**Kick-off: high-acceleration wafer stage**

We build laser grooving tools for 300 mm wafers and need our own stage module: a machine that moves and turns the wafer relative to laser optics carried on a bridge. We expect to build 12 a year. Parts should cost no more than 220,000 euros a unit, without control cabinet and laser.

**Motion**
- Payload on the chuck: 5 kg.
- Travel at least 500 mm front to back and 380 mm across; 1 m/s and 15 m/s² in both.
- One 300 mm pass at constant 1 m/s every 2 s, in either direction, all shift.
- Return to a point within 1 µm.
- Rotation at 600 degrees/s without a limit of turns; a quarter turn in 0.3 s.
- Focus travel at least 20 mm at 50 mm/s. The optics must not sink when power fails.
- A runaway at 1.2 m/s must end without damage.

**Optics**
- Besides the laser, the head needs visible cameras and an infrared view with its own focus. The wafer's edge must be found on the machine.
- Our laser beam arrives from the right, 1,304 mm above the floor, at most 7 mm across.

**What it fits into**
- The handler loads from the front, clear of the head, onto a chuck face 933 mm above the floor. Its blade needs 6 mm under the wafer.
- Cell space: 2.25 m wide, 2.5 m deep and 1.7 m high, hoses included. Mass limit: 4.5 t.
- The factory floor vibrates, and neither that nor the stage's own thrust may disturb a pass.
- The tool provides guarding, 230 V three-phase, air at 0.5 MPa, vacuum at -80 kPa, water at 22 °C and fume extraction. The room is held at 22 ± 0.5 °C.

**Design reasoning**

**What a pass demands**

At 15 m/s² the table needs 1²/(2 × 15) = 33 mm to reach 1 m/s, so a 300 mm pass takes 367 mm. Speeding up and slowing down lasts 0.133 s of each 2 s cycle, so the continuous force is √(0.133/2) = 0.26 of the peak. I estimate 218 kg moving front to back (Y) and 53 kg across (X), and add the 5 kg payload. Y then needs 223 × 15 = 3,350 N peak and 860 N continuous. X needs 870 N and 225 N.

**Moving the wafer, not the bridge**

A moving bridge would keep the wafer still. The granite beam weighs 525 kg, and 15 m/s² on it alone takes 7.9 kN, over twice what the table needs. A lighter beam would still shake the cameras, fibre and fume hoses. So the bridge is fixed and X, Y and rotation are stacked below it. Beam, columns and bed are all black granite, so they expand alike.

The bed is 242 mm deep and weighs 1,668 kg. Another 150 mm would add some 900 kg even without the side wings, and could break the mass limit.

**Thrust without magnetic pull**

Iron-core motors give more thrust for their size, but pull on their tracks with several times that thrust, which would bend the table. I take ironless motors. Y has two, 4,000 N peak and 1,000 N rated together; X has one, 1,320 N and 330 N. That gives 4,000/223 = 17.9 m/s² in Y and 1,320/58 = 22.8 m/s² in X. Each Y motor has its own scale, so the pair can also hold the beam square. All three use the same 264 mm magnet segments.

Air bearings would run more smoothly, but the cost aim decides for preloaded ball guides. Four size 25 rails carry the cross beam, with free spans of at most 318 mm. On the outer two alone the span would be 892 mm, and sag grows with its cube: 22 times. The beam is pocketed 6061 aluminium, 48 mm thick. Phenolic spacers and water cooling keep most of the Y coils' heat out of it.

**Turning without winding up**

A worm drive of 60:1 would need 6,000 rpm for 600 degrees/s. A direct torque motor of 36 N m peak does it without backlash. Taking 17 kg as a disc of 175 mm radius, the inertia is 0.26 kg m². The motor reaches speed in 0.076 s, and a quarter turn takes 0.23 s. A crossed-roller bearing carries the chuck, and a rotary union brings up vacuum and lift air.

The chuck holds the wafer on porous ceramic, ground and lapped with the rim as one face. Three pins raise the wafer 7 mm for the handler's blade.

**Keeping thrust off the optics**

The granite, Y magnets and moving table weigh about 2.8 t, or 27.5 kN. Four active isolators carry 28 kN, which leaves no margin for the head and brackets, so four air springs share the weight.

If the bed floated freely, Y thrust would push its 2.6 t by 3,350/2,600 × 0.067²/2 = 2.9 mm during one acceleration, past the 2 mm play of the snubbers. Two voice coils therefore push back from a steel reaction frame, bolted to the floor frame, with 3,800 N peak and 1,000 N rated. They sit about 0.27 m below the moving mass, so some 900 N m of pitching remains for the isolators, about 530 N per pair. Whether their linear motors can give that has still to be asked of the maker.

Each isolator carries the bed through a bracket. At 7 kN and a lever of 181 mm to the leg's face, its 135 × 19 mm top sees 155 MPa, so the brackets are S355.

**Two views, two slides**

The infrared microscope has its own slide beside the process head. Linear motors would need counterweights and cost more, so each slide has a 5 mm lead ball screw and a 400 W servo motor with a holding brake. 50 mm/s is only 600 rpm, and the rated 1,400 N is far above the roughly 120 N weight of the head. The cell height lets the lens tubes stand upright.

The laser passes a shutter and two mirrors into a fibre, so focusing does not disturb its alignment. It leaves through a collimator, and a dichroic mirror turns it down through a 90 mm lens. An edge camera hangs under the bridge.

**Ending a runaway**

Limit switches trip 3 mm before the buffers, leaving 594 mm of working travel in Y and 424 mm in X. At 1.2 m/s the Y table carries 223 × 1.2²/2 = 161 J. If the motors kept pushing through the 50 mm stroke they would add 200 J. Two 330 J buffers stand at each end. In X, 42 J plus 25 J meets a 73 J buffer.

**Making twelve a year**

Twelve units pay for no casting tools. The frame is S235 tube and plate, sawn or cut, welded and painted; the post caps under the isolators and the snubber pads are tapped in one jig afterwards, because welding would shift them. Precise pieces are milled or turned, most of them from aluminium, and light brackets are cut from sheet. A stone works laps the granite and bonds in the threaded inserts. Guides, motors, encoders, isolators, optics and ball screws are bought.

**Leads that roll**

Two flat cable loops, each with 16 pods in two layers, carry power, signals, air and water to the Y and X links. The leads to the cabinet end in sockets on a rack that stands up behind the bed, which saves depth. Fumes leave beside the nozzle through two hoses, steel pipes in the beam and a 42 mm bore hose.

**Building and servicing it**

The frame comes first, then air springs, snubbers and isolators. The bed is lowered with its brackets and columns. Y rails, tracks and cross beam follow, then X, the rotary unit, rack, bridge and head, and last the reaction frame and cables. The Y coils' screws lie beside the X rails and track, so a coil can be changed with those in place.

**Check against the brief**

- Payload, 1 m/s and 15 m/s²: met by calculation, at 17.9 m/s² in Y and 22.8 m/s² in X with 5 kg.
- Travel: met, 594 and 424 mm between switches.
- A pass every 2 s: met in Y on motor ratings, 860 of 1,000 N; to be tested in X. To the left of the head X has only 180 mm, so it must start at 20 m/s² (25 mm run-up; 260 N continuous). That leaves 5 mm, or 5 ms, to settle. If that proves too short, the left X buffer and switch must move outwards on a longer cross beam.
- Return within 1 µm: to be tested, and not met uncorrected over the room's 1 °C swing. The 470 mm of aluminium between the Y read heads and the chuck's middle grows 470 × 0.023 = 11 µm, so a correction by temperature or camera must be worked out. The wafer lies 375 mm above the Y scales, so one arc second of pitch shows as 1.8 µm.
- Rotation: met by calculation, 0.23 s for a quarter turn, with no end stop.
- Focus: met, 26 mm between switches at 50 mm/s, with brakes.
- Runaway: met by calculation in Y, 361 of 660 J; to be tested in X, where 67 of 73 J leaves little margin. If X weighs over (73 − 25)/0.72 = 66.7 kg with payload, it needs a larger buffer.
- Views and edge finding: met. The infrared view reaches just past the wafer's middle, and rotation must bring the rest.
- Laser beam: met, entering at 1,304 mm through openings of 8 mm or more.
- Loading: met, at 933 mm with 7 mm under the wafer. The wafer clears the head by about 50 mm.
- Cell: met, about 2.0 m wide, 2.24 m deep and 1.53 m high with hoses and cables.
- Mass: estimated at 3.5 to 3.9 t, to be weighed.
- Vibration: not met in X, otherwise to be tested. X thrust falls on the isolators, as do the last 200 N of full Y thrust. Over a 350 mm X pass a freely floating bed would drift 58/2,750 × 350 = 7 mm, past the 2 mm play. A sideways reaction actuator of at least 58 × 20 = 1,160 N peak and 260 N continuous must be added before release; the model doesn't have it. Its place on the bed, its stand on the floor frame and its lead have to be worked out. So has the yaw: X thrust moves with the Y table, up to 150 mm in front of or behind the laser's focus during a pass, and a single actuator in line with the focus would leave 1,160 × 0.15 = 174 N m.
- Cost: not costed; the parts list must be priced against the 220,000 euros before the design is released. Ball guides, focus screws and shared magnet segments serve it.

Another trade-off: the chuck and the Y read heads are set on shims ground to suit each machine.

Two more points stay open. The Y and X rails have no bellows, only sealed blocks, so covers must be added if grooving dust reaches them in trials. The cable tower's deck passes the right column with only 3 mm; the tolerances of both must be added up, and the deck and its loop moved inwards if they use up that gap.

design.py (build123d, millimetres) builds the pieces and their assembly, and ends with product, the parts list, where each made piece names the folder of its shop programs. Its other words: bodies: what moves as one, the first standing still; joins: how the copies of a body hold; joints: a tree, each at 0 in the pose drawn; stops: copies that meet at the end of a range; couples: gears, screws, belts and cables; cables: drawn only; order: each copy with the way it comes from, and how far; show: about six seconds of the product at work; bends: pressed aside as the other moves; carries: the load of its use; yearly: how many are made in a year; spec: the ratings, loads, sizes and flows of such a product; drives: what moves each axis; tools: tool points with their payload; unit: two parts of one bought reducer or screw. Part 1 of 6:

FILE: design.py
"""Wafer stage: a stacked Y, X and theta table on an isolated granite bed, under two focus slides on a granite bridge."""

import math
from collections import defaultdict
from contextlib import contextmanager
from typing import NamedTuple

from build123d import *


UP, DOWN, FRONT, BACK, LEFT, RIGHT = (0, 0, 1), (0, 0, -1), (0, -1, 0), (0, 1, 0), (-1, 0, 0), (1, 0, 0)
SIDES = (-1, 1)
STANDING = (Align.CENTER, Align.CENTER, Align.MIN)
CUT = Mode.SUBTRACT

# ---------------------------------------------------------------- Screws and their holes
PITCH = {3: 0.5, 4: 0.7, 5: 0.8, 6: 1, 8: 1.25, 10: 1.5, 12: 1.75, 16: 2, 24: 3}
TAP_DRILL = {3: 2.5, 4: 3.3, 5: 4.2, 6: 5, 8: 6.8, 10: 8.5, 12: 10.2, 16: 14, 24: 21}
CLEARANCE = {3: 3.4, 4: 4.5, 5: 5.5, 6: 6.6, 8: 9, 10: 11, 12: 13.5, 16: 17.5}
COUNTERBORE = {3: 6.5, 4: 8.5, 5: 9.5, 6: 11, 8: 14.5, 10: 17.5, 12: 20, 16: 26}
CAP_HEAD = {3: (5.5, 2.5), 4: (7, 3), 5: (8.5, 4), 6: (10, 5), 8: (13, 6), 10: (16, 8), 12: (18, 10), 16: (24, 14)}  # across, key
BUTTON_HEAD = {3: (5.7, 2), 4: (7.6, 2.5), 5: (9.5, 3), 6: (10.5, 4), 8: (14, 5), 10: (17.5, 6)}
SUNK_HEAD = 2.24  # times the thread, ISO 10642
STANDARDS = {"Cap": "ISO4762", "Button": "ISO7380", "Countersunk": "ISO10642"}


def pair(half, middle=0):
    return (middle - half, middle + half)


def row(count, pitch, middle=0):
    return [middle + (k - (count - 1) / 2) * pitch for k in range(count)]


def spots(way, xs, ys, zs):
    """A place for each x, y and z given, with its own z along way."""
    xs, ys, zs = (v if isinstance(v, (list, tuple)) else [v] for v in (xs, ys, zs))
    return [Location(Plane((x, y, z), z_dir=way)) for x in xs for y in ys for z in zs]


def polar(radius, angle, z=0):
    return (radius * math.cos(math.radians(angle)), radius * math.sin(math.radians(angle)), z)


def circle_of(way, count, diameter, z, start=0):
    return [spot for k in range(count) for spot in spots(way, *polar(diameter / 2, start + 360 * k / count, z))]


def each(outer, inner):
    return [a * b for a in outer for b in inner]


def at(place, x=0, y=0, z=0):
    return (place * Pos(x, y, z)).position


class Screws(NamedTuple):
    """A set of screws. Each spot lies on the tapped face and points to the head, which seats grip further on, sink deep."""

    m: int
    length: int
    grip: float
    spots: list
    sink: float = 0
    head: str = "Cap"

    def at(self, *places):
        return self._replace(spots=each(places, self.spots))

    def inside(self, place):
        return self.at(place.inverse())

    @property
    def thread(self):
        return math.ceil(self.length - self.grip + 1.5 * PITCH[self.m] + 0.2)


# ---------------------------------------------------------------- Granite
STAGE_X = -28  # the stage stands left of the bed's middle, to leave room for its cable loop
STAGE = Pos(STAGE_X, 0, 0)
BED_HALF, BED_LENGTH = 585, 1800
BED_BOTTOM, BED_TOP, INNER_LAND = 340, 582, 594
GROOVE_HALF, GROOVE_FLOOR = 50, 580
CHANNEL, CHANNEL_FLOOR = (148, 412), 550
WING_HALF, WING_Y, WING_TOP = 850, (330, 1470), 535
TROUGH_EDGE, TROUGH_FLOOR = 692, 495
ENDS = [Pos(), Pos(0, BED_LENGTH, 0) * Rot(0, 0, 180)]  # the rear end repeats the front
STONE_BEVEL = 2
LEAD_IN, TOP_BEVEL = 0.6, 1.5

BRIDGE_Y, BRIDGE_DEPTH, BRIDGE_HALF = 934, 560, 835
BEAM_BOTTOM, BEAM_TOP, BELLY_Z, BELLY_Y = 1080, 1268, 1055, 990
HEAD_FACE, HEAD_RECESS_HALF = 964, 405
COLUMN_WIDTH, COLUMN_DEPTH, COLUMN_KNEE = 135, 450, (815, 890)
COLUMN_X = BRIDGE_HALF - COLUMN_WIDTH / 2
COLUMNS = [Pos(s * COLUMN_X, BRIDGE_Y, 0) for s in SIDES]
WINDOW_Y, WINDOW_Z, WINDOW_DEPTH = (160, 390), (950, 1050), 100
NUT_PLATE = (50, 200, 19.05)
NUT_PLATE_Y = sum(WINDOW_Y) / 2
NUT_PLATES = each(COLUMNS, [Pos(0, NUT_PLATE_Y, WINDOW_Z[1])])
BEAM_BOLTS = Screws(16, 160, 141, spots(UP, 0, pair(70), 0), sink=77)
COLUMN_BOLTS = Screws(16, 160, 130, spots(DOWN, 0, (60, 225, 390), WING_TOP), sink=65)
DOWEL = (10, 40)
COLUMN_DOWELS = spots(UP, 0, (110, 440), BEAM_BOTTOM - DOWEL[1] / 2)
INSERT = (16, 20)
SPARE_INSERTS = (spots(FRONT, (-808, -517), BRIDGE_Y, (1106, 1179, 1252)) + spots(FRONT, -680, BRIDGE_Y, (1106, 1179))
                 + spots(FRONT, 808, BRIDGE_Y, (1106, 1179)) + spots(FRONT, (-414, -386, -310, -284), HEAD_FACE, (1110, 1248))
                 + spots(FRONT, -246, HEAD_FACE, 1232))
WING_INSERT = spots(UP, 778, 767, WING_TOP)
BED_HOISTS = Screws(24, 60, 20, [p for s in SIDES for p in spots((s, 0, 0), s * WING_HALF, (560, 1240), 440)])  # inserts for swivel hoist rings
BEAM_HOISTS = Screws(16, 50, 20, spots(UP, pair(300), (1110, 1320), BEAM_TOP))  # likewise
COLUMN_STOP, WING_BLOCK = (28, 28, 9.53), (22, 40, 20)
COLUMN_STOPS = [Pos(s * (BRIDGE_HALF - 7), BRIDGE_Y - COLUMN_STOP[1] / 2, WING_TOP) for s in SIDES]
COLUMN_STOP_SCREW = Screws(5, 16, 4, spots(UP, 0, 0, 0), sink=5.6)
WING_BLOCKS = [Pos(s * WING_HALF, 846, WING_TOP - WING_BLOCK[2]) * Rot(0, 0, 90 - 90 * s) for s in SIDES]
WING_BLOCK_SCREWS = Screws(4, 25, 17, spots(RIGHT, 0, pair(12), 7), sink=5)

# ---------------------------------------------------------------- Main frame (tubes: width, height, wall, corner radius)
POST_TUBE, FRAME_TUBE, LEDGE_TUBE = (177.8, 177.8, 9.525, 14), (177.8, 127, 9.525, 14), (127, 63.5, 4.76, 8)
POST_X, POST_Y, POST_TOP = 791, 49, 426
REAR_DROP = 160  # the rear isolators stand lower, under the cable rack
FLOOR_PLATE, LEVELLER = (188, 178, 12.7), (130, 160, 34.3)
FOOT_PLATE, POST_CAP, SEAT_PLATE = (190, 177.8, 19.05), (240, 235, 25.4), (240, 235, 25.4)
FOOT_Z = FLOOR_PLATE[2] + LEVELLER[2]
FRAME_Z = FOOT_Z + FOOT_PLATE[2]
FRAME_TOP = FRAME_Z + FRAME_TUBE[1]
FRAME_FRONT = POST_Y - POST_TUBE[1] / 2
CROSS_LENGTH, SIDE_LENGTH = 2 * POST_X - POST_TUBE[0], BED_LENGTH - 2 * POST_Y - POST_TUBE[1]
CORNERS = each(ENDS, [Pos(s * POST_X, POST_Y, 0) for s in SIDES])
DROPPED = [ENDS[0], ENDS[1] * Pos(0, 0, -REAR_DROP)]
POST_TOPS = each(DROPPED, [Pos(s * POST_X, POST_Y, POST_TOP) for s in SIDES])
FRONT_TUBE = Pos(0, POST_Y, FRAME_Z + FRAME_TUBE[1] / 2)
LEVELLER_STUD = Screws(16, 17, 0, spots(DOWN, 0, 0, 0))
ANCHOR, ANCHOR_WIDTH = (31.75, 31.75, 6.35), 54
ANCHOR_PLACE = Pos(0, -LEVELLER[1] / 2, FLOOR_PLATE[2]) * Rot(0, 0, 180)
ANCHOR_UPPER = Screws(6, 16, ANCHOR[2], spots(BACK, pair(15), 0, 22))
ANCHOR_LOWER = Screws(6, 16, ANCHOR[2], spots(UP, pair(15), 21, 0))
LEDGE_X, LEDGE_Y = 638, 62
LEDGE_END, LEDGE_PAD = (150, 63.5, 12.7), (137, 260, 15.88)
LEDGE_PLUGS = Screws(10, 12, 0, spots(FRONT, (-62, 46), -LEDGE_END[2], 18))
DECK = (900, 215, 19.05)
DECK_Y, SPRING_X = 84, 310
DECKS = each([STAGE], each(ENDS, [Pos(0, DECK_Y, FRAME_TOP + DECK[2])]))
SPRING_HEIGHT = BED_BOTTOM - FRAME_TOP - DECK[2]
SPRING_SEATS = [Pos(s * SPRING_X, 0, 0) for s in SIDES]
SPRING_SCREWS = Screws(10, 25, 12, spots(UP, pair(87), pair(87), 0))
VALVE_SEATS = [Pos(s * 165, 70, 0) for s in SIDES]
VALVE_SCREWS = Screws(6, 16, 6, spots(UP, 0, pair(28), 0))
LUG_RING, TOOTHED_WASHER = 1, (10, 5.3, 0.8)
EARTH_SCREW = Screws(5, 8, LUG_RING + TOOTHED_WASHER[2], spots(UP, 0, 0, 0), head="Button")  # each ring terminal has its own, on bare metal
DECK_EARTH = Pos(88, -96, 0)
REACTION_EARTHS = [Pos(s * 432, 60, 0) * Rot(0, 0, -90) for s in SIDES]
SNUBBER_PAD, SNUBBER_PLAY = (120, 80, 19.05), 2  # the granite floats this far each way before it lands on its snubbers
SNUBBERS = each(ENDS, [Pos(s * POST_X, 400, FRAME_TOP + SNUBBER_PAD[2]) for s in SIDES])
SNUBBER_HEIGHT, SNUBBER_PIN = BED_BOTTOM - SNUBBER_PLAY - FRAME_TOP - SNUBBER_PAD[2], (30, 30)
SNUBBER_SCREWS = Screws(10, 25, 12, spots(UP, pair(45), 0, 0))

# ---------------------------------------------------------------- Isolators and cradles
SEATS = each(POST_TOPS, [Pos(0, 0, POST_CAP[2])])
ISOLATORS = each(SEATS, [Pos(0, 0, SEAT_PLATE[2])])
SEAT_STUDS = Screws(12, 65, 43, spots(UP, pair(98), pair(99), 0))
ISOLATOR_HEIGHT = 193
ISOLATOR_SCREWS = Screws(10, 40, SEAT_PLATE[2], spots(DOWN, pair(50), pair(50), 0), head="Countersunk")
LOCK_PLATE, LOCK_BAR, LOCK_LENGTH = (102, 68, 3.04), (28.575, 25.4), 100
LOCK_FACE = Pos(0, -POST_CAP[1] / 2, 0)
LOCK_LOWER = Screws(6, 12, LOCK_PLATE[2], spots(FRONT, pair(38), 0, -12), head="Button")
LOCK_UPPER = Screws(6, 12, LOCK_PLATE[2], spots(FRONT, pair(38), 0, 37), head="Button")
CRADLE_TOP, CRADLE_COVER, CRADLE_Y = (325, 135, 19.05), 3.04, 8
CRADLE_Z = POST_TOP + POST_CAP[2] + SEAT_PLATE[2] + ISOLATOR_HEIGHT
CRADLES = each(DROPPED, [Pos(s * BED_HALF, CRADLE_Y, CRADLE_Z) * Rot(0, 0, 90 - 90 * s) for s in SIDES])
CRADLE_SCREWS = Screws(10, 35, CRADLE_TOP[2], spots(UP, pair(55, POST_X - BED_HALF), pair(35), 0), head="Countersunk")
COVER_SCREWS = Screws(4, 10, CRADLE_COVER, spots(UP, (14, 206, 311), pair(56), CRADLE_TOP[2]), head="Button")
CRADLE_EDGE_SCREWS = [Screws(4, 8, 0, spots(way, xs, ys, 12), head="Button")
                      for way, xs, ys in ((FRONT, (206, 311), -CRADLE_TOP[1] / 2), (BACK, (206, 311), CRADLE_TOP[1] / 2), (LEFT, 0, pair(25)))]
LEG_THICKNESS, LEG_REACH, LEG_BOTTOM = 25.4, 310, BED_BOTTOM + 10
LEG_NECK, LEG_HEEL, LEG_KNEE = 160, 90, (20, 200)  # down from the cradle: the front edge's end, the step at the bed's top; y and depth of the knee
GUSSET, GUSSET_RADIUS, GUSSET_THICKNESS = 16, 12, 6.35
GUSSETS = [Pos(LEG_THICKNESS, y, 0) for y in pair((CRADLE_TOP[1] - GUSSET_THICKNESS) / 2 - 3)]
LEGS = each(DROPPED, [Pos(s * (BED_HALF + LEG_THICKNESS / 2), CRADLE_Y, CRADLE_Z) for s in SIDES])
LEG_ROWS = (385, 435)  # low on the bed's side, for a long lever to the leg's heel
LEG_SCREWS = [Screws(12, 50, LEG_THICKNESS, spots((s, 0, 0), -s * LEG_THICKNESS / 2, row(4, 75, 165), [z - leg.position.Z for z in LEG_ROWS])) for s, leg in zip(SIDES * 2, LEGS)]
ALL_LEG_SCREWS = [screws.at(leg) for screws, leg in zip(LEG_SCREWS, LEGS)]

# ---------------------------------------------------------------- Reaction frame in front of the bed
SUB_DEPTH, SUB_Y, SUB_LENGTH, SUB_LEG_X = 63.5, -240, 1122, 446
SUB_LEG_TUBE, SUB_SILL_TUBE = (101.6, SUB_DEPTH, 4.76, 8), (SUB_DEPTH, 63.5, 4.76, 8)
SUB_LOWER_TUBE, SUB_UPPER_TUBE = (SUB_DEPTH, 76.2, 4.76, 8), (SUB_DEPTH, 82.55, 4.76, 8)
SUB_BOTTOM, SUB_LEG_TOP, SUB_SHOE, SUB_END = 88, 390, 25.4, 4.76
SUB_LEG_LENGTH, SUB_SILL_LENGTH = SUB_LEG_TOP - SUB_BOTTOM - SUB_SHOE, 2 * SUB_LEG_X - SUB_LEG_TUBE[0]
SUB = STAGE * Pos(0, SUB_Y, 0)
FOOT_THREAD, FOOT_HEIGHT, FOOT_NECK = 24, 118, 58
FOOT_PROFILE = [(0, 0), (49, 0), (50, 1), (50, 12), (48, 14), (43, 14), (43, 21), (41, 23), (38, 23), (24, 46), (18, 46), (18, 56), (16, FOOT_NECK),
                (12, FOOT_NECK), (12, FOOT_HEIGHT - 2), (10, FOOT_HEIGHT), (0, FOOT_HEIGHT)]
TIE_X, TIE_PLATE, TONGUE, LUG = 410, (108, 130, 25.4), (76, 135, 38.1), (84, 124, 19.05)  # their outer part, behind the leg
LUG_RIB = (LUG[1], 130, 12.7)  # behind the leg, takes the actuator's moment into the lug
TIES = [STAGE * Pos(s * TIE_X, FRAME_FRONT, FRAME_Z) for s in SIDES]
TONGUE_Z = 86
TIE_SCREWS = Screws(8, 35, TIE_PLATE[2], spots(FRONT, pair(39), 0, (22, 44, 66)))
TONGUE_PLACE = Pos(0, -TIE_PLATE[2], TONGUE_Z)
TONGUE_SCREWS = Screws(10, 55, TONGUE[2], spots(UP, pair(16), row(4, 30, -75), 0))
LUG_END = SUB_Y + SUB_DEPTH / 2 - FRAME_FRONT + TIE_PLATE[2]
REACTION_X, REACTION_Z = 450, 443
BED_PLATE_THICKNESS, BED_PLATE_Z, BED_PLATE_INNER, BED_PLATE_OUTER = 12.7, (345, 545), 13, {-1: 555, 1: 607}
BED_PLATE_HOLES = [(42, 521), (42, 474), (42, 372), (83, 503), (108, 508), (133, 513), (158, 518), (265, 523), (265, 372), (335, 504),
                   *((x, z) for x in pair(40, REACTION_X) for z in pair(40, REACTION_Z))]  # the last four lie behind the actuator, inside its shim ring
BED_PLATE_SCREWS = {s: Screws(8, 30, BED_PLATE_THICKNESS, [p for x, z in BED_PLATE_HOLES for p in spots(FRONT, s * x, 0, z)], head="Button") for s in SIDES}
GEOPHONES = {s: Pos(s * 222, -BED_PLATE_THICKNESS, 455) for s in SIDES}
GEOPHONE_SCREWS = Screws(5, 16, 6, spots(FRONT, pair(28), 0, -42))
REACTIONS = {s: Pos(s * REACTION_X, -BED_PLATE_THICKNESS, REACTION_Z) * Rot(90, 0, 0) for s in SIDES}  # z toward the front
SHIM_RING, FLANGE_HEIGHT = (208, 140, 7.94), 26
FLANGE_PROFILE = [(20, 0), (97, 0), (98, 1), (98, 9), (97, 10), (92, 10), (92, 15), (91, 16), (70, 16), (70, FLANGE_HEIGHT - 1), (69, FLANGE_HEIGHT), (20, FLANGE_HEIGHT)]
FLANGE_SCREWS = Screws(8, 35, SHIM_RING[2] + 16, circle_of(UP, 8, 162, 0, 22.5))
MAGNET_PLACE = Pos(0, 0, SHIM_RING[2] + FLANGE_HEIGHT)
MAGNET_SCREWS = Screws(8, 30, 16, circle_of(DOWN, 4, 80, 0, 45), sink=10)
MAGNET_CUP, VOICE_WINDING, VOICE_GAP = (130, 92), (102, 84), 5  # the gap is 3 more than the snubbers' play
MAGNET_EARTH = Location(Plane((0, 2 - MAGNET_CUP[0] / 2, 16), RIGHT, FRONT))
REACTION_PAD = (212, 200, 25.4)
REACTION_GAP = -SUB_Y - SUB_DEPTH / 2 - REACTION_PAD[2] - BED_PLATE_THICKNESS
PAD_PLACE = Pos(0, 0, REACTION_GAP)
VOICE_FLANGE, VOICE_HOLE, VOICE_WASHER = (176, 10), 15, (23, 8.4, 4)  # wide holes: the coil is centred in its cup on feeler strips, then screwed tight
VOICE_SCREWS = Screws(8, 30, VOICE_FLANGE[1] + VOICE_WASHER[2], circle_of(DOWN, 4, 150, 0, 45))


# ---------------------------------------------------------------- Guides and linear motors
class Guide(NamedTuple):
    """A low profile ball guide, to the catalogue sizes of the EG series."""

    width: float
    height: float
    total: float
    block_width: float
    block_length: float
    holes: float
    m: int
    screw_length: int
    grip: float

    def rail_screws(self, length):
        return Screws(self.m, self.screw_length, self.grip, spots(UP, row(int((length - 20) // 60) + 1, 60), 0, 0), sink=self.height - self.grip)

    def block_screws(self, length, grip, sink):
        return Screws(self.m, length, grip, spots(UP, pair(self.holes / 2), pair(self.holes / 2), self.total), sink=sink)


GUIDE_25, GUIDE_20, GUIDE_15 = Guide(23, 18, 33, 48, 82, 35, 6, 20, 9), Guide(20, 15.5, 28, 42, 76, 32, 5, 16, 7), Guide(15, 12.5, 24, 34, 56, 26, 4, 16, 7)
DATUM = 3  # height of the reference shoulders
TRACK_LENGTH, TRACK_WIDTH, TRACK_HEIGHT, YOKE, SPINE, MAGNET, POLES = 264, 190, 62, 16, 29, 8, 6
TRACK_SCREWS = Screws(8, 70, 53, spots(UP, row(4, TRACK_LENGTH / 4), TRACK_WIDTH - SPINE / 2, 0), sink=9)
TRACK_EARTH = Screws(5, 12, 4.76, spots(BACK, 0, TRACK_WIDTH, 48), head="Button")  # on the spine's back
YOKE_SCREWS = spots(UP, row(5, TRACK_LENGTH / 4)[1:-1], pair(6, TRACK_WIDTH - SPINE / 2), TRACK_HEIGHT)
COIL_BAR_Y, COIL_BAR_Z = (-40, -5), (16, 50)
COIL_PORT_Y, COIL_PORT_Z, COIL_LEAD = (-31, -14), 25, (-22, 41)  # cooling water and motor lead, on the bar's end

# ---------------------------------------------------------------- Y axis
Y_RANGE = (-170, 430)
CROSS_HALF, CROSS_DEPTH, CROSS_THICKNESS, CROSS_Y, CROSS_BEVEL = 570, 474, 48, 770, 4
CROSS_TOP = INNER_LAND + GUIDE_25.total + CROSS_THICKNESS
CROSS = Pos(STAGE_X, CROSS_Y, CROSS_TOP)
CROSS_FRONT = -CROSS_DEPTH / 2
CROSS_POCKETS_X, CROSS_POCKETS_Y, CROSS_POCKET_DEPTH = (pair(92), (222, 408), (-408, -222)), ((-150, -8), (8, 205)), 28
X_AXIS_Y, X_RAIL_Y = -32, 168
Y_RAIL_LENGTH, Y_INNER_X, Y_OUTER_X = 1160, 128, 446
Y_BLOCK_Y = (CROSS_Y - 165, CROSS_Y + X_AXIS_Y + X_RAIL_Y)  # the rear blocks' screws straddle the rear X rail, so a key reaches them all
Y_LINES = [Pos(STAGE_X + s * x, 0, z) for x, z in ((Y_INNER_X, INNER_LAND), (Y_OUTER_X, BED_TOP)) for s in SIDES]
Y_RAILS = each(Y_LINES, [Pos(0, BED_LENGTH / 2, 0) * Rot(0, 0, 90)])
Y_BLOCKS = each(Y_LINES, [Pos(0, y, 0) * Rot(0, 0, 90) for y in Y_BLOCK_Y])
Y_RAIL_SCREWS = GUIDE_25.rail_screws(Y_RAIL_LENGTH)
DOWEL_6, DOWEL_FIT = (6, 20), 0.02  # tight in one piece, free in the other
SQUARING_DOWELS = spots(UP, (GUIDE_25.block_width + DOWEL_6[0]) / 2 - Y_INNER_X, [y - CROSS_Y for y in Y_BLOCK_Y], -CROSS_THICKNESS - DOWEL_6[1] / 2)  # against the master rail's blocks
RISER = (60, 48, INNER_LAND - BED_TOP)
Y_INNER_SCREWS, Y_OUTER_SCREWS = GUIDE_25.block_screws(45, 37, 11), GUIDE_25.block_screws(55, 47, 13)
Y_TRACK_X, Y_TRACK_START, Y_SEGMENTS, Y_COIL_LENGTH = 212, 10, 6, 640
Y_MOTORS = [Pos(STAGE_X + s * Y_TRACK_X, 0, CHANNEL_FLOOR) for s in SIDES]
Y_TRACKS = [m * Pos(0, Y_TRACK_START + (k + 0.5) * TRACK_LENGTH, 0) * Rot(0, 0, -90 * s) for s, m in zip(SIDES, Y_MOTORS) for k in range(Y_SEGMENTS)]
Y_COILS = [m * Pos(0, CROSS_Y, 0) * Rot(0, 0, -90 * s) for s, m in zip(SIDES, Y_MOTORS)]
Y_COIL_PORTS = {s: Screws(5, 4, 0, spots((-s, 0, 0), -s * Y_COIL_LENGTH / 2, COIL_PORT_Y, COIL_PORT_Z)) for s in SIDES}  # each coil uses those at its rear end
EARTH_BAR, EARTH_BAR_LUG = (12.7, TRACK_EARTH.grip), Y_SEGMENTS * TRACK_LENGTH / 2 + 16  # joins the segments of a Y track
EARTH_BARS = [m * Pos(s * TRACK_WIDTH, Y_TRACK_START + Y_SEGMENTS * TRACK_LENGTH / 2, TRACK_EARTH.spots[0].position.Z) * Location(Plane((0, 0, 0), BACK, (s, 0, 0)))
              for s, m in zip(SIDES, Y_MOTORS)]
EARTH_BAR_SCREWS = TRACK_EARTH._replace(spots=spots(UP, row(Y_SEGMENTS, TRACK_LENGTH), 0, 0))
BAR_EARTH = Pos(EARTH_BAR_LUG, 0, EARTH_BAR[1])
COIL_SEAT = Pos(0, sum(COIL_BAR_Y) / 2, COIL_BAR_Z[1])
COIL_SPACER = (340, 34, CROSS_TOP - CROSS_THICKNESS - CHANNEL_FLOOR - COIL_BAR_Z[1])
Y_COIL_SCREWS = Screws(8, 70, 58, spots(UP, (*pair(113), *pair(156)), 0, 0), sink=29)  # beside the X rails and track, so a coil is changed with X in place
SCALE_X, SCALE_BASE, SCALE_TAPE = 181, (58, 810, 7.94), (14, 750, 0.4)
Y_SCALES = [STAGE * Pos(s * SCALE_X, 410, CHANNEL_FLOOR) for s in SIDES]
SCALE_BASE_SCREWS = Screws(5, 16, SCALE_BASE[2], spots(UP, pair(19), row(4, 220), 0), head="Countersunk")
TAPE_CLAMP = (34, 36, 1.52)
TAPE_CLAMPS = [Pos(0, s * (SCALE_TAPE[1] / 2 - 6), SCALE_BASE[2] + SCALE_TAPE[2]) for s in SIDES]
TAPE_SCREWS = Screws(3, 8, TAPE_CLAMP[2] + SCALE_TAPE[2], spots(UP, pair(11), pair(12), -SCALE_TAPE[2]), head="Button")
ARM_THICKNESS = 9.53
ARM_OUTLINE = [(155, 65), (155, -285), (212, -285), (212, -235), (355, -75), (355, 65)]  # from the cross beam's front edge
ARM_PLACE = CROSS * Pos(0, CROSS_FRONT, -CROSS_THICKNESS)
ARM_SCREWS = {s: Screws(5, 16, 4, spots(DOWN, (s * 175, s * 255, s * 335), (16, 50), 0), sink=5.6) for s in SIDES}
SHIM, SHIM_SHEET = 1, 1.52  # ground to suit at assembly
Y_HEAD, Y_HEAD_WINDOW = (54, 40, 54), (10, 28, 2)  # its shim sets the window 2.1 over the tape; it passes between the clamps' screws
Y_HEADS = {s: Pos(s * (SCALE_X + 2), -265, -ARM_THICKNESS - SHIM) for s in SIDES}
Y_HEAD_SCREWS = Screws(4, 12, 5 + SHIM, spots(UP, pair(18), 0, 0), sink=4.6)
Y_HEAD_SOCKET = Pos(0, -Y_HEAD[1] / 2, -31) * Rot(90, 0, 0)
LEAD_CLEAT = (66, 18, 3.04)
LEAD_CLEATS = [CROSS * Pos(s * 322, CROSS_FRONT, -30) for s in SIDES]
LEAD_CLEAT_SCREWS = Screws(4, 10, LEAD_CLEAT[2], spots(FRONT, pair(22), 0, 0), head="Button")
LEAD_CLIPS = [CROSS * Pos(s * 420, CROSS_FRONT, -19) for s in SIDES]
LEAD_CLIP, LEAD_CLIP_SCREW = (10, 4, 1), Screws(4, 8, 1, spots(FRONT, 0, 0, 0), head="Button")  # width, lead, band
BUFFER_X, BUFFER_Y, BUFFER_Z = 518, 235, 56
Y_BUFFERS = each([STAGE], each(ENDS, [Pos(s * BUFFER_X, BUFFER_Y, BED_TOP) for s in SIDES]))
BUFFER_BASE_Y, BUFFER_BASE, BUFFER_WALL, BUFFER_REST = (-169, 51), (66, 12.7), (66, 22, 84), (32, 24)
BUFFER_BODY, BUFFER_THREAD, BUFFER_REST_Y = (44, 120), 36, -106
BUFFER_TIP = CROSS_Y + CROSS_FRONT + Y_RANGE[0] - BUFFER_Y
BUFFER_SCREWS = Screws(8, 20, 5, spots(UP, pair(22), (-155, -30, 38), 0), sink=8)
BUFFER_WALL_FOOT = BUFFER_BASE[1] - 2  # the wall stands in a groove, which takes the blow
BUFFER_WALL_SCREWS = Screws(8, 25, BUFFER_WALL_FOOT, spots(DOWN, pair(22), BUFFER_WALL[1] / 2, BUFFER_WALL_FOOT), head="Countersunk")
BUFFER_REST_SCREWS = Screws(5, 20, BUFFER_BASE[1], spots(DOWN, pair(8), BUFFER_REST_Y, BUFFER_BASE[1]), head="Countersunk")
Y_SWITCH, Y_SWITCH_X = (24, 32, 22), -495
Y_DOG, Y_DOG_INSET = (20, 60, 21), 18  # a dog trips its switch just before the buffer and stays over it through the buffer's stroke
Y_SWITCHES = [STAGE * Pos(Y_SWITCH_X + 12, y, BED_TOP) for y in pair(BED_LENGTH / 2 - 384, BED_LENGTH / 2)]
Y_SWITCH_SCREWS = Screws(3, 20, 14, spots(UP, 0, pair(11), 0), sink=8)
Y_DOGS = [CROSS * Pos(Y_SWITCH_X + 8, s * ((CROSS_DEPTH - Y_DOG[1]) / 2 - Y_DOG_INSET), -CROSS_THICKNESS) for s in SIDES]
Y_DOG_SCREWS = Screws(4, 25, 16, spots(DOWN, 0, pair(20), 0), sink=5)

# ---------------------------------------------------------------- X axis
X_HALF_TRAVEL, X_POSE = 215, -27  # the chuck's middle comes under the review microscope at 204, and theta brings the rest of the wafer
X_RANGE = pair(X_HALF_TRAVEL, -X_POSE)
X_RAIL_LENGTH, X_BLOCK_X = 870, 105
X_RAILS = [CROSS * Pos(0, y, 0) for y in pair(X_RAIL_Y, X_AXIS_Y)]
X_RAIL_SCREWS = GUIDE_20.rail_screws(X_RAIL_LENGTH)
X_SEGMENTS, X_TRACK_Y, TRACK_PAD, X_COIL_LENGTH = 4, -105, 12, 440
X_TRACKS = [CROSS * Pos(x, X_TRACK_Y, TRACK_PAD) for x in row(X_SEGMENTS, TRACK_LENGTH)]
SADDLE, TABLE = (342, 50, 38), (342, 386, 34)
SADDLES = each(X_RAILS, [Pos(X_POSE, 0, GUIDE_20.total)])
SADDLE_BLOCKS = [Pos(x, 0, -GUIDE_20.total) for x in pair(X_BLOCK_X)]
X_BLOCK_SCREWS = GUIDE_20.block_screws(35, 29, 9)
THETA = CROSS * Pos(X_POSE, X_AXIS_Y, GUIDE_20.total + SADDLE[2] + TABLE[2])  # the middle of the table's top
TABLE_SCREWS = Screws(6, 35, 24, spots(UP, (-160, -45, 45, 160), 0, SADDLE[2]), sink=10)
TABLE_DOWELS = spots(UP, pair(140), 0, SADDLE[2] - DOWEL_6[1] / 2)
TABLE_TIES = Screws(4, 6, 0, spots(FRONT, row(4, 103), -TABLE[1] / 2, -TABLE[2] / 2))  # threads for cable ties
TABLE_TUNNEL_Y, TABLE_TUNNEL = (-136, 125), 11
X_COIL = CROSS * Pos(X_POSE, X_TRACK_Y, TRACK_PAD)
X_COIL_PORTS = Screws(5, 4, 0, [p for s in SIDES for p in spots((s, 0, 0), s * X_COIL_LENGTH / 2, COIL_PORT_Y[1], COIL_PORT_Z)])  # their tubes pass behind the buffers' brackets
COIL_PLATE = (460, 16, 62)
COIL_PLATE_TOP = GUIDE_20.total + SADDLE[2] + TABLE_TUNNEL - TRACK_PAD
COIL_PLATE_PLACE = Pos(0, COIL_BAR_Y[0], COIL_PLATE_TOP)
X_COIL_SCREWS = Screws(5, 20, 10, spots(FRONT, (-210, -70, 70, 210), 0, (-41, -23)), sink=6)
COIL_PLATE_SCREWS = Screws(6, 25, 15, spots(UP, (*pair(134), *pair(160)), -COIL_PLATE[1] / 2, 0), sink=8)  # outside the chuck
X_BUFFER_X, X_BUFFER_Z, X_BRACKET, X_BRACKET_WALL, X_BRACKET_FOOT = 484, 39, (82, 44, 58), 22, 16
X_BUFFER_Y = X_TRACK_Y + COIL_BAR_Y[0] - COIL_PLATE[1] / 2
X_BUFFERS = [CROSS * Pos(s * X_BUFFER_X, X_BUFFER_Y, 0) * Rot(0, 0, 90 - 90 * s) for s in SIDES]
X_BUFFER_TIP = COIL_PLATE[0] / 2 + X_HALF_TRAVEL - X_BUFFER_X
X_BUFFER_THREAD = 20
X_BRACKET_SCREWS = Screws(5, 20, 10, spots(UP, (44, 72), pair(13), 0), sink=6)
X_SCALE, SWITCH_RAIL = (584, 16, 12), (564, 15, 4.76)
X_SCALE_PLACE, SWITCH_RAIL_PLACE = CROSS * Pos(0, CROSS_FRONT, -9), CROSS * Pos(0, CROSS_FRONT, -28)
X_SCALE_SCREWS = Screws(3, 20, 12, spots(FRONT, row(5, 138), 0, -1), sink=4)
SWITCH_RAIL_SCREWS = Screws(4, 12, SWITCH_RAIL[2], spots(FRONT, row(4, 176), 0, 0), head="Button")
X_SWITCH = (28, 16.5, 11)  # 2.2 from the flag
X_SWITCHES = [Pos(x, -SWITCH_RAIL[2], 0) for x in row(3, X_HALF_TRAVEL + 17)]  # each trips as the flag's edge passes its middle, the outer ones 3 before the buffers
X_SWITCH_SCREWS = Screws(3, 10, 6, spots(FRONT, pair(9), 0, 0), sink=10.5)
FLAG_THICKNESS, FLAG_WIDTH, FLAG_TAB = 3.04, 40, (72, 12)
FLAG_PATH = [(-FLAG_THICKNESS / 2, 0), (-FLAG_THICKNESS / 2, -19), (-37, -19), (-37, -105)]  # middle of the sheet: y, z
FLAG_PLACE = SADDLES[0] * Pos(0, -SADDLE[1] / 2, SADDLE[2] - 1)
FLAG_SCREWS = Screws(4, 10, FLAG_THICKNESS, spots(FRONT, pair(29), 0, -6), head="Button")
X_HEAD = (36, 22, 22)
X_HEAD_PLACE = Pos(0, FLAG_PATH[-1][0] + FLAG_THICKNESS / 2, -56)
X_HEAD_SCREWS = Screws(3, 8, FLAG_THICKNESS, spots(FRONT, pair(12), 0, 4), head="Button")
X_HEAD_SLOT = 1.5  # up and down, to set the ride height

# ---------------------------------------------------------------- Theta axis, heights from the table's top
HOUSING_FLANGE, HOUSING_D, HOUSING_TOP = (262, 20), 228, 81
BEARING_BORE, BEARING_SPLIT, BEARING_D, BEARING_WIDTH, BEARING_Z = 80, 114, 165, 22, 76  # crossed roller ring RU124
STATOR_D, STATOR_BORE, ROTOR_D, ROTOR_BORE, MOTOR_Z = 160, 104, 102, 70, (20, 60)
FIT = 0.02  # off each pilot, on the diameter
GLUE = 0.1  # bond line, on the diameter
HOUSING_SCREWS = Screws(6, 25, 13, circle_of(UP, 6, 246, 0), sink=7)
HOUSING_DOWELS = circle_of(UP, 2, 246, -DOWEL_6[1] / 2, 30)
OUTER_RING_SCREWS = Screws(5, 25, 16, circle_of(UP, 10, 148, BEARING_Z), sink=6)
HUB_Z = BEARING_Z + BEARING_WIDTH
HUB_SHOULDER, HUB_TOP, HUB_SPIGOT, HUB_D, HUB_FLANGE_Z = 116, 124, 120, 198, 100
ENCODER_RING, ENCODER_Z = (200, 180, 8), 106
ENCODER_SCREWS = Screws(3, 10, 4.5, circle_of(UP, 6, 190, ENCODER_Z), sink=3.5)
INNER_RING_SCREWS = Screws(5, 50, 42, circle_of(UP, 10, 97, BEARING_Z), sink=6)
ACCESS_HOLE = 10.5
PORT_D, PORT_Z, PORT_ANGLES, LIFT_AIR_ANGLE = 13.5, 10, (105, -76), -20
UNION_D, UNION_HEIGHT, UNION_PILOT, SPINDLE_D, SPINDLE_FLAT = 36, 75, (12, 4), 20, 9
COLLAR, COLLAR_PLACE = (44, 30, 8), Pos(0, 0, HUB_TOP)
COLLAR_SCREWS = Screws(4, 16, COLLAR[2], spots(UP, pair(16), 0, 0))
COLLAR_GRIP = Screws(4, 8, 2, spots(BACK, 0, COLLAR[1] / 2, COLLAR[2] / 2))  # its tip bears on the spindle's flat
UNION_SCREWS = Screws(4, 12, 5, circle_of(UP, 2, 47, 0, 45))
THETA_HEADS = [Rot(0, 0, angle) * Pos(ENCODER_RING[0] / 2 + 8, 0, HOUSING_TOP) for angle in (135, -45)]  # opposite, so that their mean is free of the ring's run-out
THETA_HEAD_SCREWS = Screws(3, 30, 23, spots(UP, -1, pair(12), 0), sink=10)
GUARD_TUBE, GUARD_Z = (317.5, 9.525), (71, 113)
GUARD_POSTS = [Rot(0, 0, angle) * Pos(0, -GUARD_TUBE[0] / 2 + 2, 0) for angle in (0, 120, 240)]
GUARD_POST, GUARD_FOOT = (55, 112, 9.53), (55, 22, 36)
GUARD_UPPER = Screws(6, 16, GUARD_POST[2], spots(FRONT, 0, 0, 95), head="Countersunk")
GUARD_LOWER = Screws(6, 20, GUARD_POST[2], spots(FRONT, 0, 0, 27), head="Countersunk")
GUARD_FOOT_SCREWS = Screws(5, 35, 26, spots(UP, pair(18), 9, 0), sink=10)
CARRIER = (344, HUB_SPIGOT + 0.1, HUB_TOP - HUB_SHOULDER)
LIFT_ANGLES, LIFT_RADIUS = (270, 30, 150), 72
CARRIER_SCREWS = Screws(5, 16, CARRIER[2], [p for p in circle_of(UP, 10, 148, HUB_SHOULDER, 18)
                                            if all(math.dist(tuple(p.position), polar(LIFT_RADIUS, angle, HUB_SHOULDER)) > 24 for angle in LIFT_ANGLES)])  # between the lift cylinders
CHUCK_D, CHUCK_HEIGHT, CHUCK_POCKET, CHUCK_CENTRE_POCKET, CERAMIC, BOND_LINE = 350, 33, 13, 17, 6, 0.1
CHUCK = Pos(0, 0, HUB_TOP + SHIM)  # on three shims, ground until its face runs true
CHUCK_SCREWS = Screws(5, 30, 21 + SHIM, circle_of(UP, 3, 328, -SHIM, 90), sink=12)
CHUCK_SHIM = (14, CLEARANCE[CHUCK_SCREWS.m], SHIM)
CHUCK_DOWELS = circle_of(UP, 2, 328, HUB_SHOULDER)
CERAMIC_D, CERAMIC_ZONE = 298, 210  # a 300 mm wafer covers all that is porous
VACUUM_RINGS, VACUUM_GROOVE, VACUUM_BORE = (30, 90, 122, 140), (5, 2), 7
CHUCK_RIBS, CHUCK_RIB, CHUCK_HOLLOW = 6, 10, (84, 92, 152)
LIFT_STROKE, LIFT_BORE, LIFT_BODY, LIFT_CUP_Z = 8, 10, (14, 24), 28
LIFT_PINS = [Rot(0, 0, angle) * Pos(LIFT_RADIUS, 0, HUB_TOP) for angle in LIFT_ANGLES]  # on the carrier, where they are piped before the chuck goes on
LIFT_SCREWS = Screws(3, 10, 3, spots(UP, 0, pair(11), 0))
LIFT_PORT = Screws(3, 3, 0, spots(LEFT, -10, 0, 4))
SPINDLE_PORTS = Screws(3, 3, 0, [Rot(0, 0, angle + 60) * spots(RIGHT, SPINDLE_D / 2, 0, HUB_TOP + 12)[0] for angle in LIFT_ANGLES])
BARB_LENGTH, AIR_GROOVE_Z = 8, (28, 32)
SEAL, SEAL_GAP, SEAL_GROOVE = (10, 2.5), 0.4, (3.4, 1.6)  # squeezed 20%

# ---------------------------------------------------------------- Flat cable loops and manifolds
PODS, LAYERS, POD = 8, 2, 12
LOOP_GRIP = 22.8  # the clamp squeezes both layers by 0.8
CLAMP, LOOP_PLUG = (116, 20, 29), (116, 50, 26)
CLAMP_SCREWS = Screws(4, 35, CLAMP[2], spots(UP, pair(53), 0, 0))
LOOP_PLUG_SCREWS = Screws(4, 12, 6, spots(UP, pair(52), pair(18), 0), sink=20)
PLUG_BEHIND = Pos(0, 55, 0)
TRAY = 7.94
Y_LOOP_X, Y_LOOP_Y = 636, 900
Y_TRAY, Y_TRAY_PLACE = (140, 700, TRAY), Pos(627, 1130, BED_TOP)
Y_TRAY_SCREWS = Screws(5, 16, TRAY, spots(UP, -59, row(4, 180, -50), 0), head="Button")
Y_FIXED_END = Pos(Y_LOOP_X, 1390, BED_TOP + TRAY)
TOWER_TUBE, TOWER_HEIGHT, TOWER_DECK = (50.8, 50.8, 3.175, 5), 146, (242, 196, 9.53)
TOWER = CROSS * Pos(533, 208, 0)
TOWER_SCREWS = Screws(8, 170, TOWER_HEIGHT + TOWER_DECK[2], spots(UP, pair(17), pair(17), 0))  # in the tube's corners
TOWER_TOP = CROSS_TOP + TOWER_HEIGHT + TOWER_DECK[2]
TOWER_DECK_PLACE = Pos(576, 1022, CROSS_TOP + TOWER_HEIGHT)
TOWER_DECK_NOTCH = (-4, -4)  # right of and before this corner the loop curls down
Y_MOVING_END = Pos(Y_LOOP_X, 1035, TOWER_TOP)
X_LOOP_X, X_LOOP_Y = -265, 1003
X_TRAY, X_TRAY_PLACE = (746, 130, TRAY), Pos(STAGE_X, 1000, CROSS_TOP)
X_TRAY_SCREWS = Screws(5, 16, TRAY, spots(UP, row(5, 170), -55, 0), head="Button")
X_FIXED_END = Pos(20, X_LOOP_Y, CROSS_TOP + TRAY) * Rot(0, 0, -90)
MAST, MAST_DECK = (110, 136, 12.7), 9.53
MAST_PLACE = THETA * Pos(-30, TABLE[1] / 2, -30)
MAST_WINDOW, MAST_WINDOW_Z, GROMMET_WALL, GROMMET_GRIP = (88, 36), 50, 2, 0.4
MAST_EARTH = Location(Plane((-4, MAST[2], 82), UP, BACK))
MAST_SCREWS = Screws(6, 25, MAST[2], spots(BACK, pair(38), 0, 15))
MAST_DECK_SCREWS = Screws(5, 20, MAST_DECK, spots(UP, (-25, 45), MAST[2] / 2, MAST[1]), head="Countersunk")
MAST_DECK_X, MAST_DECK_DEPTH = (-65, 55), 133
X_MOVING_END = Pos(-50, X_LOOP_Y - MAST_PLACE.position.Y, MAST[1] + MAST_DECK) * Rot(0, 0, -90)
MANIFOLD, MANIFOLD_PITCH = (46, 24), 14
MANIFOLDS = {"Table": (THETA * Pos(113, -172, 0), 50, 3), "Beam": (Pos(215, 1050, CROSS_TOP + TRAY), 140, 5), "Tower": (Pos(497, 941, TOWER_TOP), 90, 5)}  # place, height, passages
MANIFOLD_SCREWS = {name: Screws(5, length, grip, spots(DOWN, pair(14), 6.5, 0), sink=sink)
                   for name, length, grip, sink in (("Table", 30, 22, 12), ("Beam", 16, TRAY, 0), ("Tower", 16, TOWER_DECK[2], 0))}
FITTINGS = {name: [Screws(5, 4, 0, spots((s, 0, 0), s * MANIFOLD[0] / 2, -4, [height - 10 - k * MANIFOLD_PITCH for k in range(count)])) for s in SIDES]
            for name, (_, height, count) in MANIFOLDS.items()}
BOARD, BOARD_HOLES, SPACER = (100, 56, 1.6), (pair(45), pair(23)), 8
BOARD_SCREWS = Screws(3, 6, BOARD[2], spots(UP, *BOARD_HOLES, SPACER))
SPACER_STUDS = Screws(3, 6, 0, spots(UP, *BOARD_HOLES, 0))
BOARD_PLUGS = [(-28, 14), *((x, -16) for x in row(3, 22))]  # supply and signals out, three inputs
TOWER_BOARD = Pos(515, 1030, TOWER_TOP)
TOWER_EARTH = Pos(546, 975, TOWER_TOP) * Rot(0, 0, 90)

# ---------------------------------------------------------------- Focus slides, from the foot of each on the beam's face
Z_RANGE, Z_FOOT, SCREW_LEAD = (-10, 20), 1070, 5
Z_SLIDES = [Pos(x, HEAD_FACE, Z_FOOT) for x in (-126, 50)]
Z_BASE, Z_CHANNEL, Z_FLOOR, Z_AXIS = (140, 62, 301), 60.1, 17, -42  # the channel locates the bearing unit
Z_BASE_SCREWS = Screws(8, 25, 8, spots(FRONT, pair(18), 0, (30, 95, 175)), sink=9)
Z_RAIL_LENGTH = 220
Z_RAILS = [Location(Plane((x, -Z_BASE[1], 115), x_dir=UP, z_dir=FRONT)) for x in pair(51)]
Z_BLOCKS = each(Z_RAILS, [Pos(-60, 0, 0), Pos(50, 0, 0)])
Z_RAIL_SCREWS = GUIDE_15.rail_screws(Z_RAIL_LENGTH)
Z_BASE_PLUGS = Screws(5, 8, 0, spots(FRONT, -46, -Z_BASE[1], (241, 276)), head="Button")
Z_PLATE_BACK, Z_PLATE = -Z_BASE[1] - GUIDE_15.total, 16
Z_PLATE_FACE = Z_PLATE_BACK - Z_PLATE
Z_BLOCK_SCREWS = GUIDE_15.block_screws(16, 11, 5)
NUT_BLOCK, NUT_D, NUT_FLANGE = (52, 30), 28, (48, 40, 10)  # ball screw 16 x 5, flange to DIN 69051 B
NUT_PLACE = Pos(0, Z_AXIS, 157)
BUMPER = (17, 10, 3)
NUT_BUMPERS = [Pos(x, 3.5, NUT_BLOCK[1]) * Rot(0, 0, 90) for x in pair(20)]
NUT_SCREWS = Screws(5, 20, NUT_FLANGE[2], [p for angle in (45, 135, 225, 315) for p in spots(DOWN, *polar(19, angle))])
NUT_BLOCK_SCREWS = Screws(5, 20, 10, spots(FRONT, pair(18), Z_PLATE_BACK - Z_AXIS, (8, 22)), sink=6)
SUPPORT = (60, 25)  # fixed bearing unit BK12
SUPPORT_PLACE = NUT_PLACE * Pos(0, 0, NUT_BLOCK[1] + BUMPER[2] + Z_RANGE[1])
SUPPORT_SCREWS = Screws(5, 40, 32, spots(FRONT, pair(23), -Z_AXIS - Z_FLOOR, (6, 19)))
Z_STOP = (17, 10, 44)  # passes between the heads of the nut's screws
Z_STOP_PLACE = Pos(0, -Z_FLOOR, NUT_PLACE.position.Z - NUT_FLANGE[2] + Z_RANGE[0] - BUMPER[2])
Z_STOP_SCREWS = Screws(5, 12, 5, spots(FRONT, 0, 0, pair(13, -Z_STOP[2] / 2)), sink=5)
Z_STOP_DOWEL = spots(FRONT, 0, DOWEL_6[1] / 2, -Z_STOP[2] / 2)
SCREW_D, JOURNAL_D, SCREW_END_D, SERVO_SHAFT = 16, 12, 10, 14
COUPLING_PLACE = SUPPORT_PLACE * Pos(0, 0, 44)
COUPLING_ACCESS = spots(FRONT, 11, Z_PLATE_BACK, 287)  # for a key to the coupling's clamp screw
MOTOR_SEAT, SERVO, SERVO_PILOT = (140, 82, 14), (80, 94), 70  # 80 mm servo flange
SEAT_PLACE = Pos(0, Z_AXIS, Z_BASE[2])
SEAT_SCREWS = Screws(6, 20, 7, spots(UP, pair(55), (-5, 27), 0), sink=7)
SEAT_DOWELS = spots(UP, pair(46), 11, -DOWEL_6[1] / 2)
SERVO_PLACE = Pos(0, 0, MOTOR_SEAT[2])
SERVO_SCREWS = Screws(6, 20, 10, circle_of(UP, 4, 90, 0, 45))
HOOD_THICKNESS, HOOD_DEPTH = 1.52, 70
HOOD_X = (MOTOR_SEAT[0] + HOOD_THICKNESS) / 2
HOOD_PATH = [(-HOOD_X, 0), (-HOOD_X, 100), (-HOOD_X + 16, 116), (HOOD_X - 16, 116), (HOOD_X, 100), (HOOD_X, 0)]  # middle of the sheet: x, z
HOOD_SCREWS = [Screws(4, 8, HOOD_THICKNESS, spots((s, 0, 0), s * MOTOR_SEAT[0] / 2, (-24, 11), MOTOR_SEAT[2] / 2), head="Button") for s in SIDES]
Z_DOG, Z_DOG_X, Z_SWITCH_GAP = (16, 20, 7.94), 84, 1.5  # a steel dog behind each plate
Z_SWITCH, Z_SWITCH_Y, Z_SWITCH_Z = (28, 44, 98), -42, {-1: 225, 1: 190}
Z_SWITCH_FACE = Z_PLATE_BACK + Z_DOG[2] + Z_SWITCH_GAP - Z_SWITCH_Y
Z_SWITCH_EYES = pair((Z_DOG[1] + Z_RANGE[1] - Z_RANGE[0]) / 2 - 2)  # the dog's edge passes one 2 before each bumper
Z_DOGS = {s: Pos(s * Z_DOG_X, Z_PLATE_BACK, Z_SWITCH_Z[s] - sum(Z_RANGE) / 2) for s in SIDES}
Z_DOG_SCREWS = Screws(4, 16, 10, spots(FRONT, 0, 0, pair(5)), sink=6)
Z_SWITCHES = {s: Pos(s * Z_BASE[0] / 2, Z_SWITCH_Y, Z_SWITCH_Z[s]) * Rot(0, 90 - 90 * s, 0) for s in SIDES}
Z_SWITCH_SCREWS = Screws(4, 30, 22, spots(RIGHT, 0, 0, pair(35)), sink=6)
MAIN_PLATE_OUTLINE = [(-94, 14), (-80, 0), (24, 0), (24, -53), (102, -53), (102, 313), (-78, 313), (-94, 300)]  # x, z
MAIN_PLATE_PLUGS = Screws(4, 8, 0, [p for x, z in ((-76, 304), (-34, 304), (8, 304), (-87, 291), (-87, 144), (-87, 51), (-80, 21), (-58, 8), (31, 205))
                                    for p in spots(FRONT, x, Z_PLATE_FACE, z)], head="Button")  # in spare threads
SIDE_PLATE_X, SIDE_PLATE_Z = (-72, 178), (10, 218)
GRID_THICKNESS, GRID_PITCH, GRID_HOLE = 3.04, 10, 4.2

GRID_OUTLINE = [(-14, 12), (72, 12), (72, 106), (104, 106), (104, 216), (-14, 216)]
GRID_HOLES = [(x, z) for x in row(11, GRID_PITCH, 45) for z in row(18, GRID_PITCH, 114) if x < 68 or z > 110]
GRID_SCREWS = Screws(3, 8, GRID_THICKNESS, spots(FRONT, (-8, 52), Z_PLATE_FACE, (19, 209)), head="Button")

# ---------------------------------------------------------------- Optics
OPTIC_Y, LENS_D, LENS_Z, C_MOUNT = 812, 40, (1091, 1297), (25.4, 0.794, 4)  # C mount: 1 inch, 32 threads
OPTICS = [Pos(x, OPTIC_Y, 0) for x in (-60, 176)]
OPTIC_BACK = HEAD_FACE + Z_PLATE_FACE - OPTIC_Y
CLAMP_PLACES = [axis * Pos(0, 0, z) for axis, z in zip(OPTICS, (1193, 1135))]
LENS_SEAT_X, LENS_CAP, LENS_CLAMP_HEIGHT, CLAMP_GAP = (-52, 33), (66, 28), 76, 1
LENS_CAP_SCREWS = Screws(5, 35, 22.5, spots(FRONT, pair(26), CLAMP_GAP / 2, row(3, 27)), sink=6)
LENS_SEAT_SCREWS = Screws(5, 50, 40, spots(FRONT, -43, OPTIC_BACK, row(3, 27)) + spots(FRONT, 26, OPTIC_BACK, pair(13.5)), sink=10)
MIRROR_BOX_X, MIRROR_BOX_FRONT, MIRROR_BOX_HEIGHT, BEAM_BORE = (-32, 70), -32, 41, 26
MIRROR_BOX = OPTICS[0] * Pos(0, 0, 1025)
MIRROR_BOX_SCREWS = Screws(5, 20, 10, spots(BACK, pair(22), OPTIC_BACK, (12, 30)), sink=6)
# In the mirror box: the laser enters at the back, and a dichroic mirror turns it down through the focus lens.
# The cameras look through that mirror, the side camera by way of a splitter and a fold mirror above it.
LASER_Z, CAMERA_Z = 10, 29.5
COLLIMATOR, FINE_PORT = (20, 68), (12, 1, 7)  # its nose: M12 x 1, 7 long
LASER_PORT = spots(BACK, 0, OPTIC_BACK, LASER_Z)[0]
LASER_CARTRIDGE, CAMERA_CARTRIDGE = (14, 9), (18, 12)  # across, clear aperture
DICHROIC_PLACE, CARTRIDGE_PLACE = Pos(0, 0, LASER_Z), Pos(0, 0, CAMERA_Z) * Rot(0, 0, 180)
LAMP_PORT = spots(LEFT, -LENS_D / 2 - 3, 0, 34)[0]  # on the main tube, whose splitter sends the light down its axis


def cartridge_screws(size, reach):
    """The flange lies reach to the left of the mirror; its screws clock it, with a degree's play to trim the beam."""
    return Screws(3, 8, 3, spots(LEFT, -reach, pair(size[0] / 2 + 4.5), 0))


DICHROIC_SCREWS, CARTRIDGE_SCREWS = cartridge_screws(LASER_CARTRIDGE, -MIRROR_BOX_X[0]), cartridge_screws(CAMERA_CARTRIDGE, MIRROR_BOX_X[1])
FILTER_COVER = (58, 24, 1.9)
FILTER_PLACE = Pos(40, MIRROR_BOX_FRONT, CAMERA_Z)
FILTER_SCREWS = Screws(3, 8, FILTER_COVER[2], spots(FRONT, pair(22), 0, 0), head="Button")
SIDE_AXIS, SIDE_BLOCK, SIDE_SPIGOT, SIDE_BORE = Pos(51, 0, MIRROR_BOX_HEIGHT), (36, 54, 44), (24, 16), 14
SIDE_BLOCK_SCREWS = Screws(4, 35, 27, spots(UP, 0, pair(20), 0), sink=17)
SIDE_GRIP = Screws(4, 8, 2 - FIT / 2, spots(RIGHT, SIDE_BLOCK[0] / 2, 0, (31, 39)))  # their tips lock the lens, once its camera is turned square
SIDE_TUBE_LENGTH = 82
NOZZLE_BLOCK, FUME_Z, FOCUS_LENS = (90, 60, 43), -24, (30, 4)
NOZZLE_SCREWS = Screws(4, 40, 31, spots(DOWN, pair(22), pair(22), 0), sink=12)
NOZZLE_THREAD, NOZZLE_STEM, NOZZLE_RUN_OUT = 24, 11, 2  # M24 x 1
NOZZLE_AIR = Screws(5, 4, 0, spots(BACK, 0, NOZZLE_BLOCK[1] / 2, FUME_Z))  # keeps the lens clean and leaves by the nozzle
NOZZLE_PROFILE = [(2, -20), (4, -20), (15, -6), (15, 0), (NOZZLE_THREAD / 2, 0), (NOZZLE_THREAD / 2, NOZZLE_STEM - 1), (NOZZLE_THREAD / 2 - 1, NOZZLE_STEM), (8, NOZZLE_STEM), (8, -8),
                  (2, -8 - 6 / math.tan(math.radians(70)))]
CHEEK, CHEEK_FOOT, HOSE_SOCKET, FUME_RISER = (24, 52, 47), (20, 23), (32, 12), 15
CHEEKS = [Rot(0, 0, 90 - 90 * s) * Pos(NOZZLE_BLOCK[0] / 2, 0, FUME_Z) for s in SIDES]
CHEEK_SCREWS = Screws(4, 25, 18, spots(RIGHT, 0, pair(20), pair(13)), sink=6)
FUME_HOSE = (32.9, 28, 24, 10)  # over the ribs, between them, bore, pitch
FUME_PATH = [(0, 0, 0), (28, 0, 0), (58, 0, 0), (100, 18, 0), (116, 62, 0), (94, 115, 0), (56, 165, 0), (43, 220, 0), (43, 260, 0), (43, 300, 0)]
FUME_HOSES = [Rot(0, 90 - 90 * s, 0) * Pos(NOZZLE_BLOCK[0] / 2 + CHEEK[0] - HOSE_SOCKET[1], 0, 0) for s in SIDES]
HEIGHT_SENSOR_PLACE, REGULATOR_PLACE = Pos(-10, Z_PLATE_FACE, 98), Pos(-56, Z_PLATE_FACE, 112)
HEIGHT_SENSOR_SCREWS = Screws(4, 45, 37, spots(FRONT, 5, 0, (-72, -20, 35)), sink=13)
REGULATOR_SCREWS = Screws(3, 20, 14, spots(FRONT, 0, 0, (-2, 30)), sink=8)

# ---------------------------------------------------------------- On the bridge
DUCT_TRAY_X, TRAY_SHEET, TRAY_BAR, TRAY_BAR_LENGTH = (-982, -232), 1.9, (63.5, 22.225), 596
HOSE_TRAY_PATH = [(-39, 59), (-39, TRAY_SHEET / 2), (39, TRAY_SHEET / 2), (39, 59)]  # middle of the sheet: y, z
HOSE_TRAY = Pos(-535, 980, BEAM_TOP)
HOSE_TRAY_SCREWS = Screws(6, 35, TRAY_BAR[1] + TRAY_SHEET, spots(UP, row(3, 250), 0, 0))
FUME_BOX, FUME_SHAFT_X = (280, 76, 66), 100
FUME_PIPE, FUME_BEND, FUME_PUSH = (25.4, 1.2), 50, 20  # outside and wall, bend radius, length in the hose and in the collector
FUME_BOX_PLACE = Pos(OPTICS[0].position.X, 1240, BEAM_TOP)
FUME_BOX_SCREWS = Screws(6, 16, 5, spots(UP, pair(60), pair(48), 0))
FUME_PIPES = each([FUME_BOX_PLACE], [Pos(x, 0, 0) for x in pair(FUME_SHAFT_X)])
FUME_PIPE_DROP = BEAM_TOP - MIRROR_BOX.position.Z - FUME_Z
FUME_PIPE_REACH = FUME_BOX_PLACE.position.Y - OPTIC_Y - FUME_PATH[-1][1] + FUME_PUSH
FIBRE_SHAFT, FIBRE_SHAFT_D = Pos(OPTICS[0].position.X, 1130, BEAM_TOP), 30  # wide enough for the fibre's plug
MAIN_HOSE = (54, 47, 42, 13)
MAIN_HOSE_PATH = [(-202, 1240, 1296), (-250, 1240, 1296), (-300, 1236, 1296), (-400, 1180, 1296), (-500, 1108, 1296), (-620, 1085, 1296), (-745, 1140, 1296),
                  (-795, 1270, 1296), (-740, 1405, 1296), (-600, 1455, 1300), (-465, 1405, 1325), (-405, 1270, 1344), (-465, 1140, 1356), (-620, 1085, 1378),
                  (-760, 1135, 1380), (-820, 1270, 1380), (-755, 1410, 1410), (-610, 1455, 1475), (-530, 1415, 1458), (-465, 1305, 1412), (-392, 1190, 1400),
                  (-395, 1095, 1385), (-480, 1050, 1415), (-620, 1060, 1461), (-745, 1080, 1458), (-850, 1095, 1417), (-905, 1100, 1340), (-925, 1100, 1230),
                  (-926, 1100, 1120), (-905, 1125, 1025), (-878, 1220, 972), (-905, 1330, 955), (-1005, 1385, 1000), (-1055, 1390, 1120), (-1050, 1390, 1200),
                  (-1045, 1390, 1260)]
HOSE_SPIGOT, HOSE_CLIP = 43.2, (12, 0.8)
CONDUIT = (30, 25, 21, 11)
CONDUIT_PATH = [(430, 1055, 1298), (338, 1055, 1314), (244, 1068, 1331), (150, 1112, 1345), (90, 1130, 1348), (50, 1130, 1348), (18, 1130, 1348)]  # for the laser's fibre
SPARE_CONDUIT_PATH = [(-110, 1055, 1348), (-142, 1055, 1348), (-170, 1053, 1350), (-240, 1028, 1376), (-320, 1000, 1402), (-420, 985, 1416)]  # for the host's leads to the head
CONDUIT_HOLDERS, CONDUIT_HEIGHT = [Pos(30, 1130, BEAM_TOP), Pos(-122, 1055, BEAM_TOP)], 80
CONDUIT_SCREWS = Screws(5, 16, 5, spots(UP, 0, pair(28), 0))
HEAD_DUCT, HEAD_DUCT_PLACE = (300, 44, 38), Pos(255, 1000, BEAM_TOP)
HEAD_DUCT_SCREWS = Screws(4, 10, 2, spots(UP, pair(120), 0, 0), head="Button")
HANGER_THICKNESS, HANGER_WIDTH = 4.76, 26
HANGER_PATH = [(36, -HANGER_THICKNESS / 2), (0, -HANGER_THICKNESS / 2), (0, -57)]
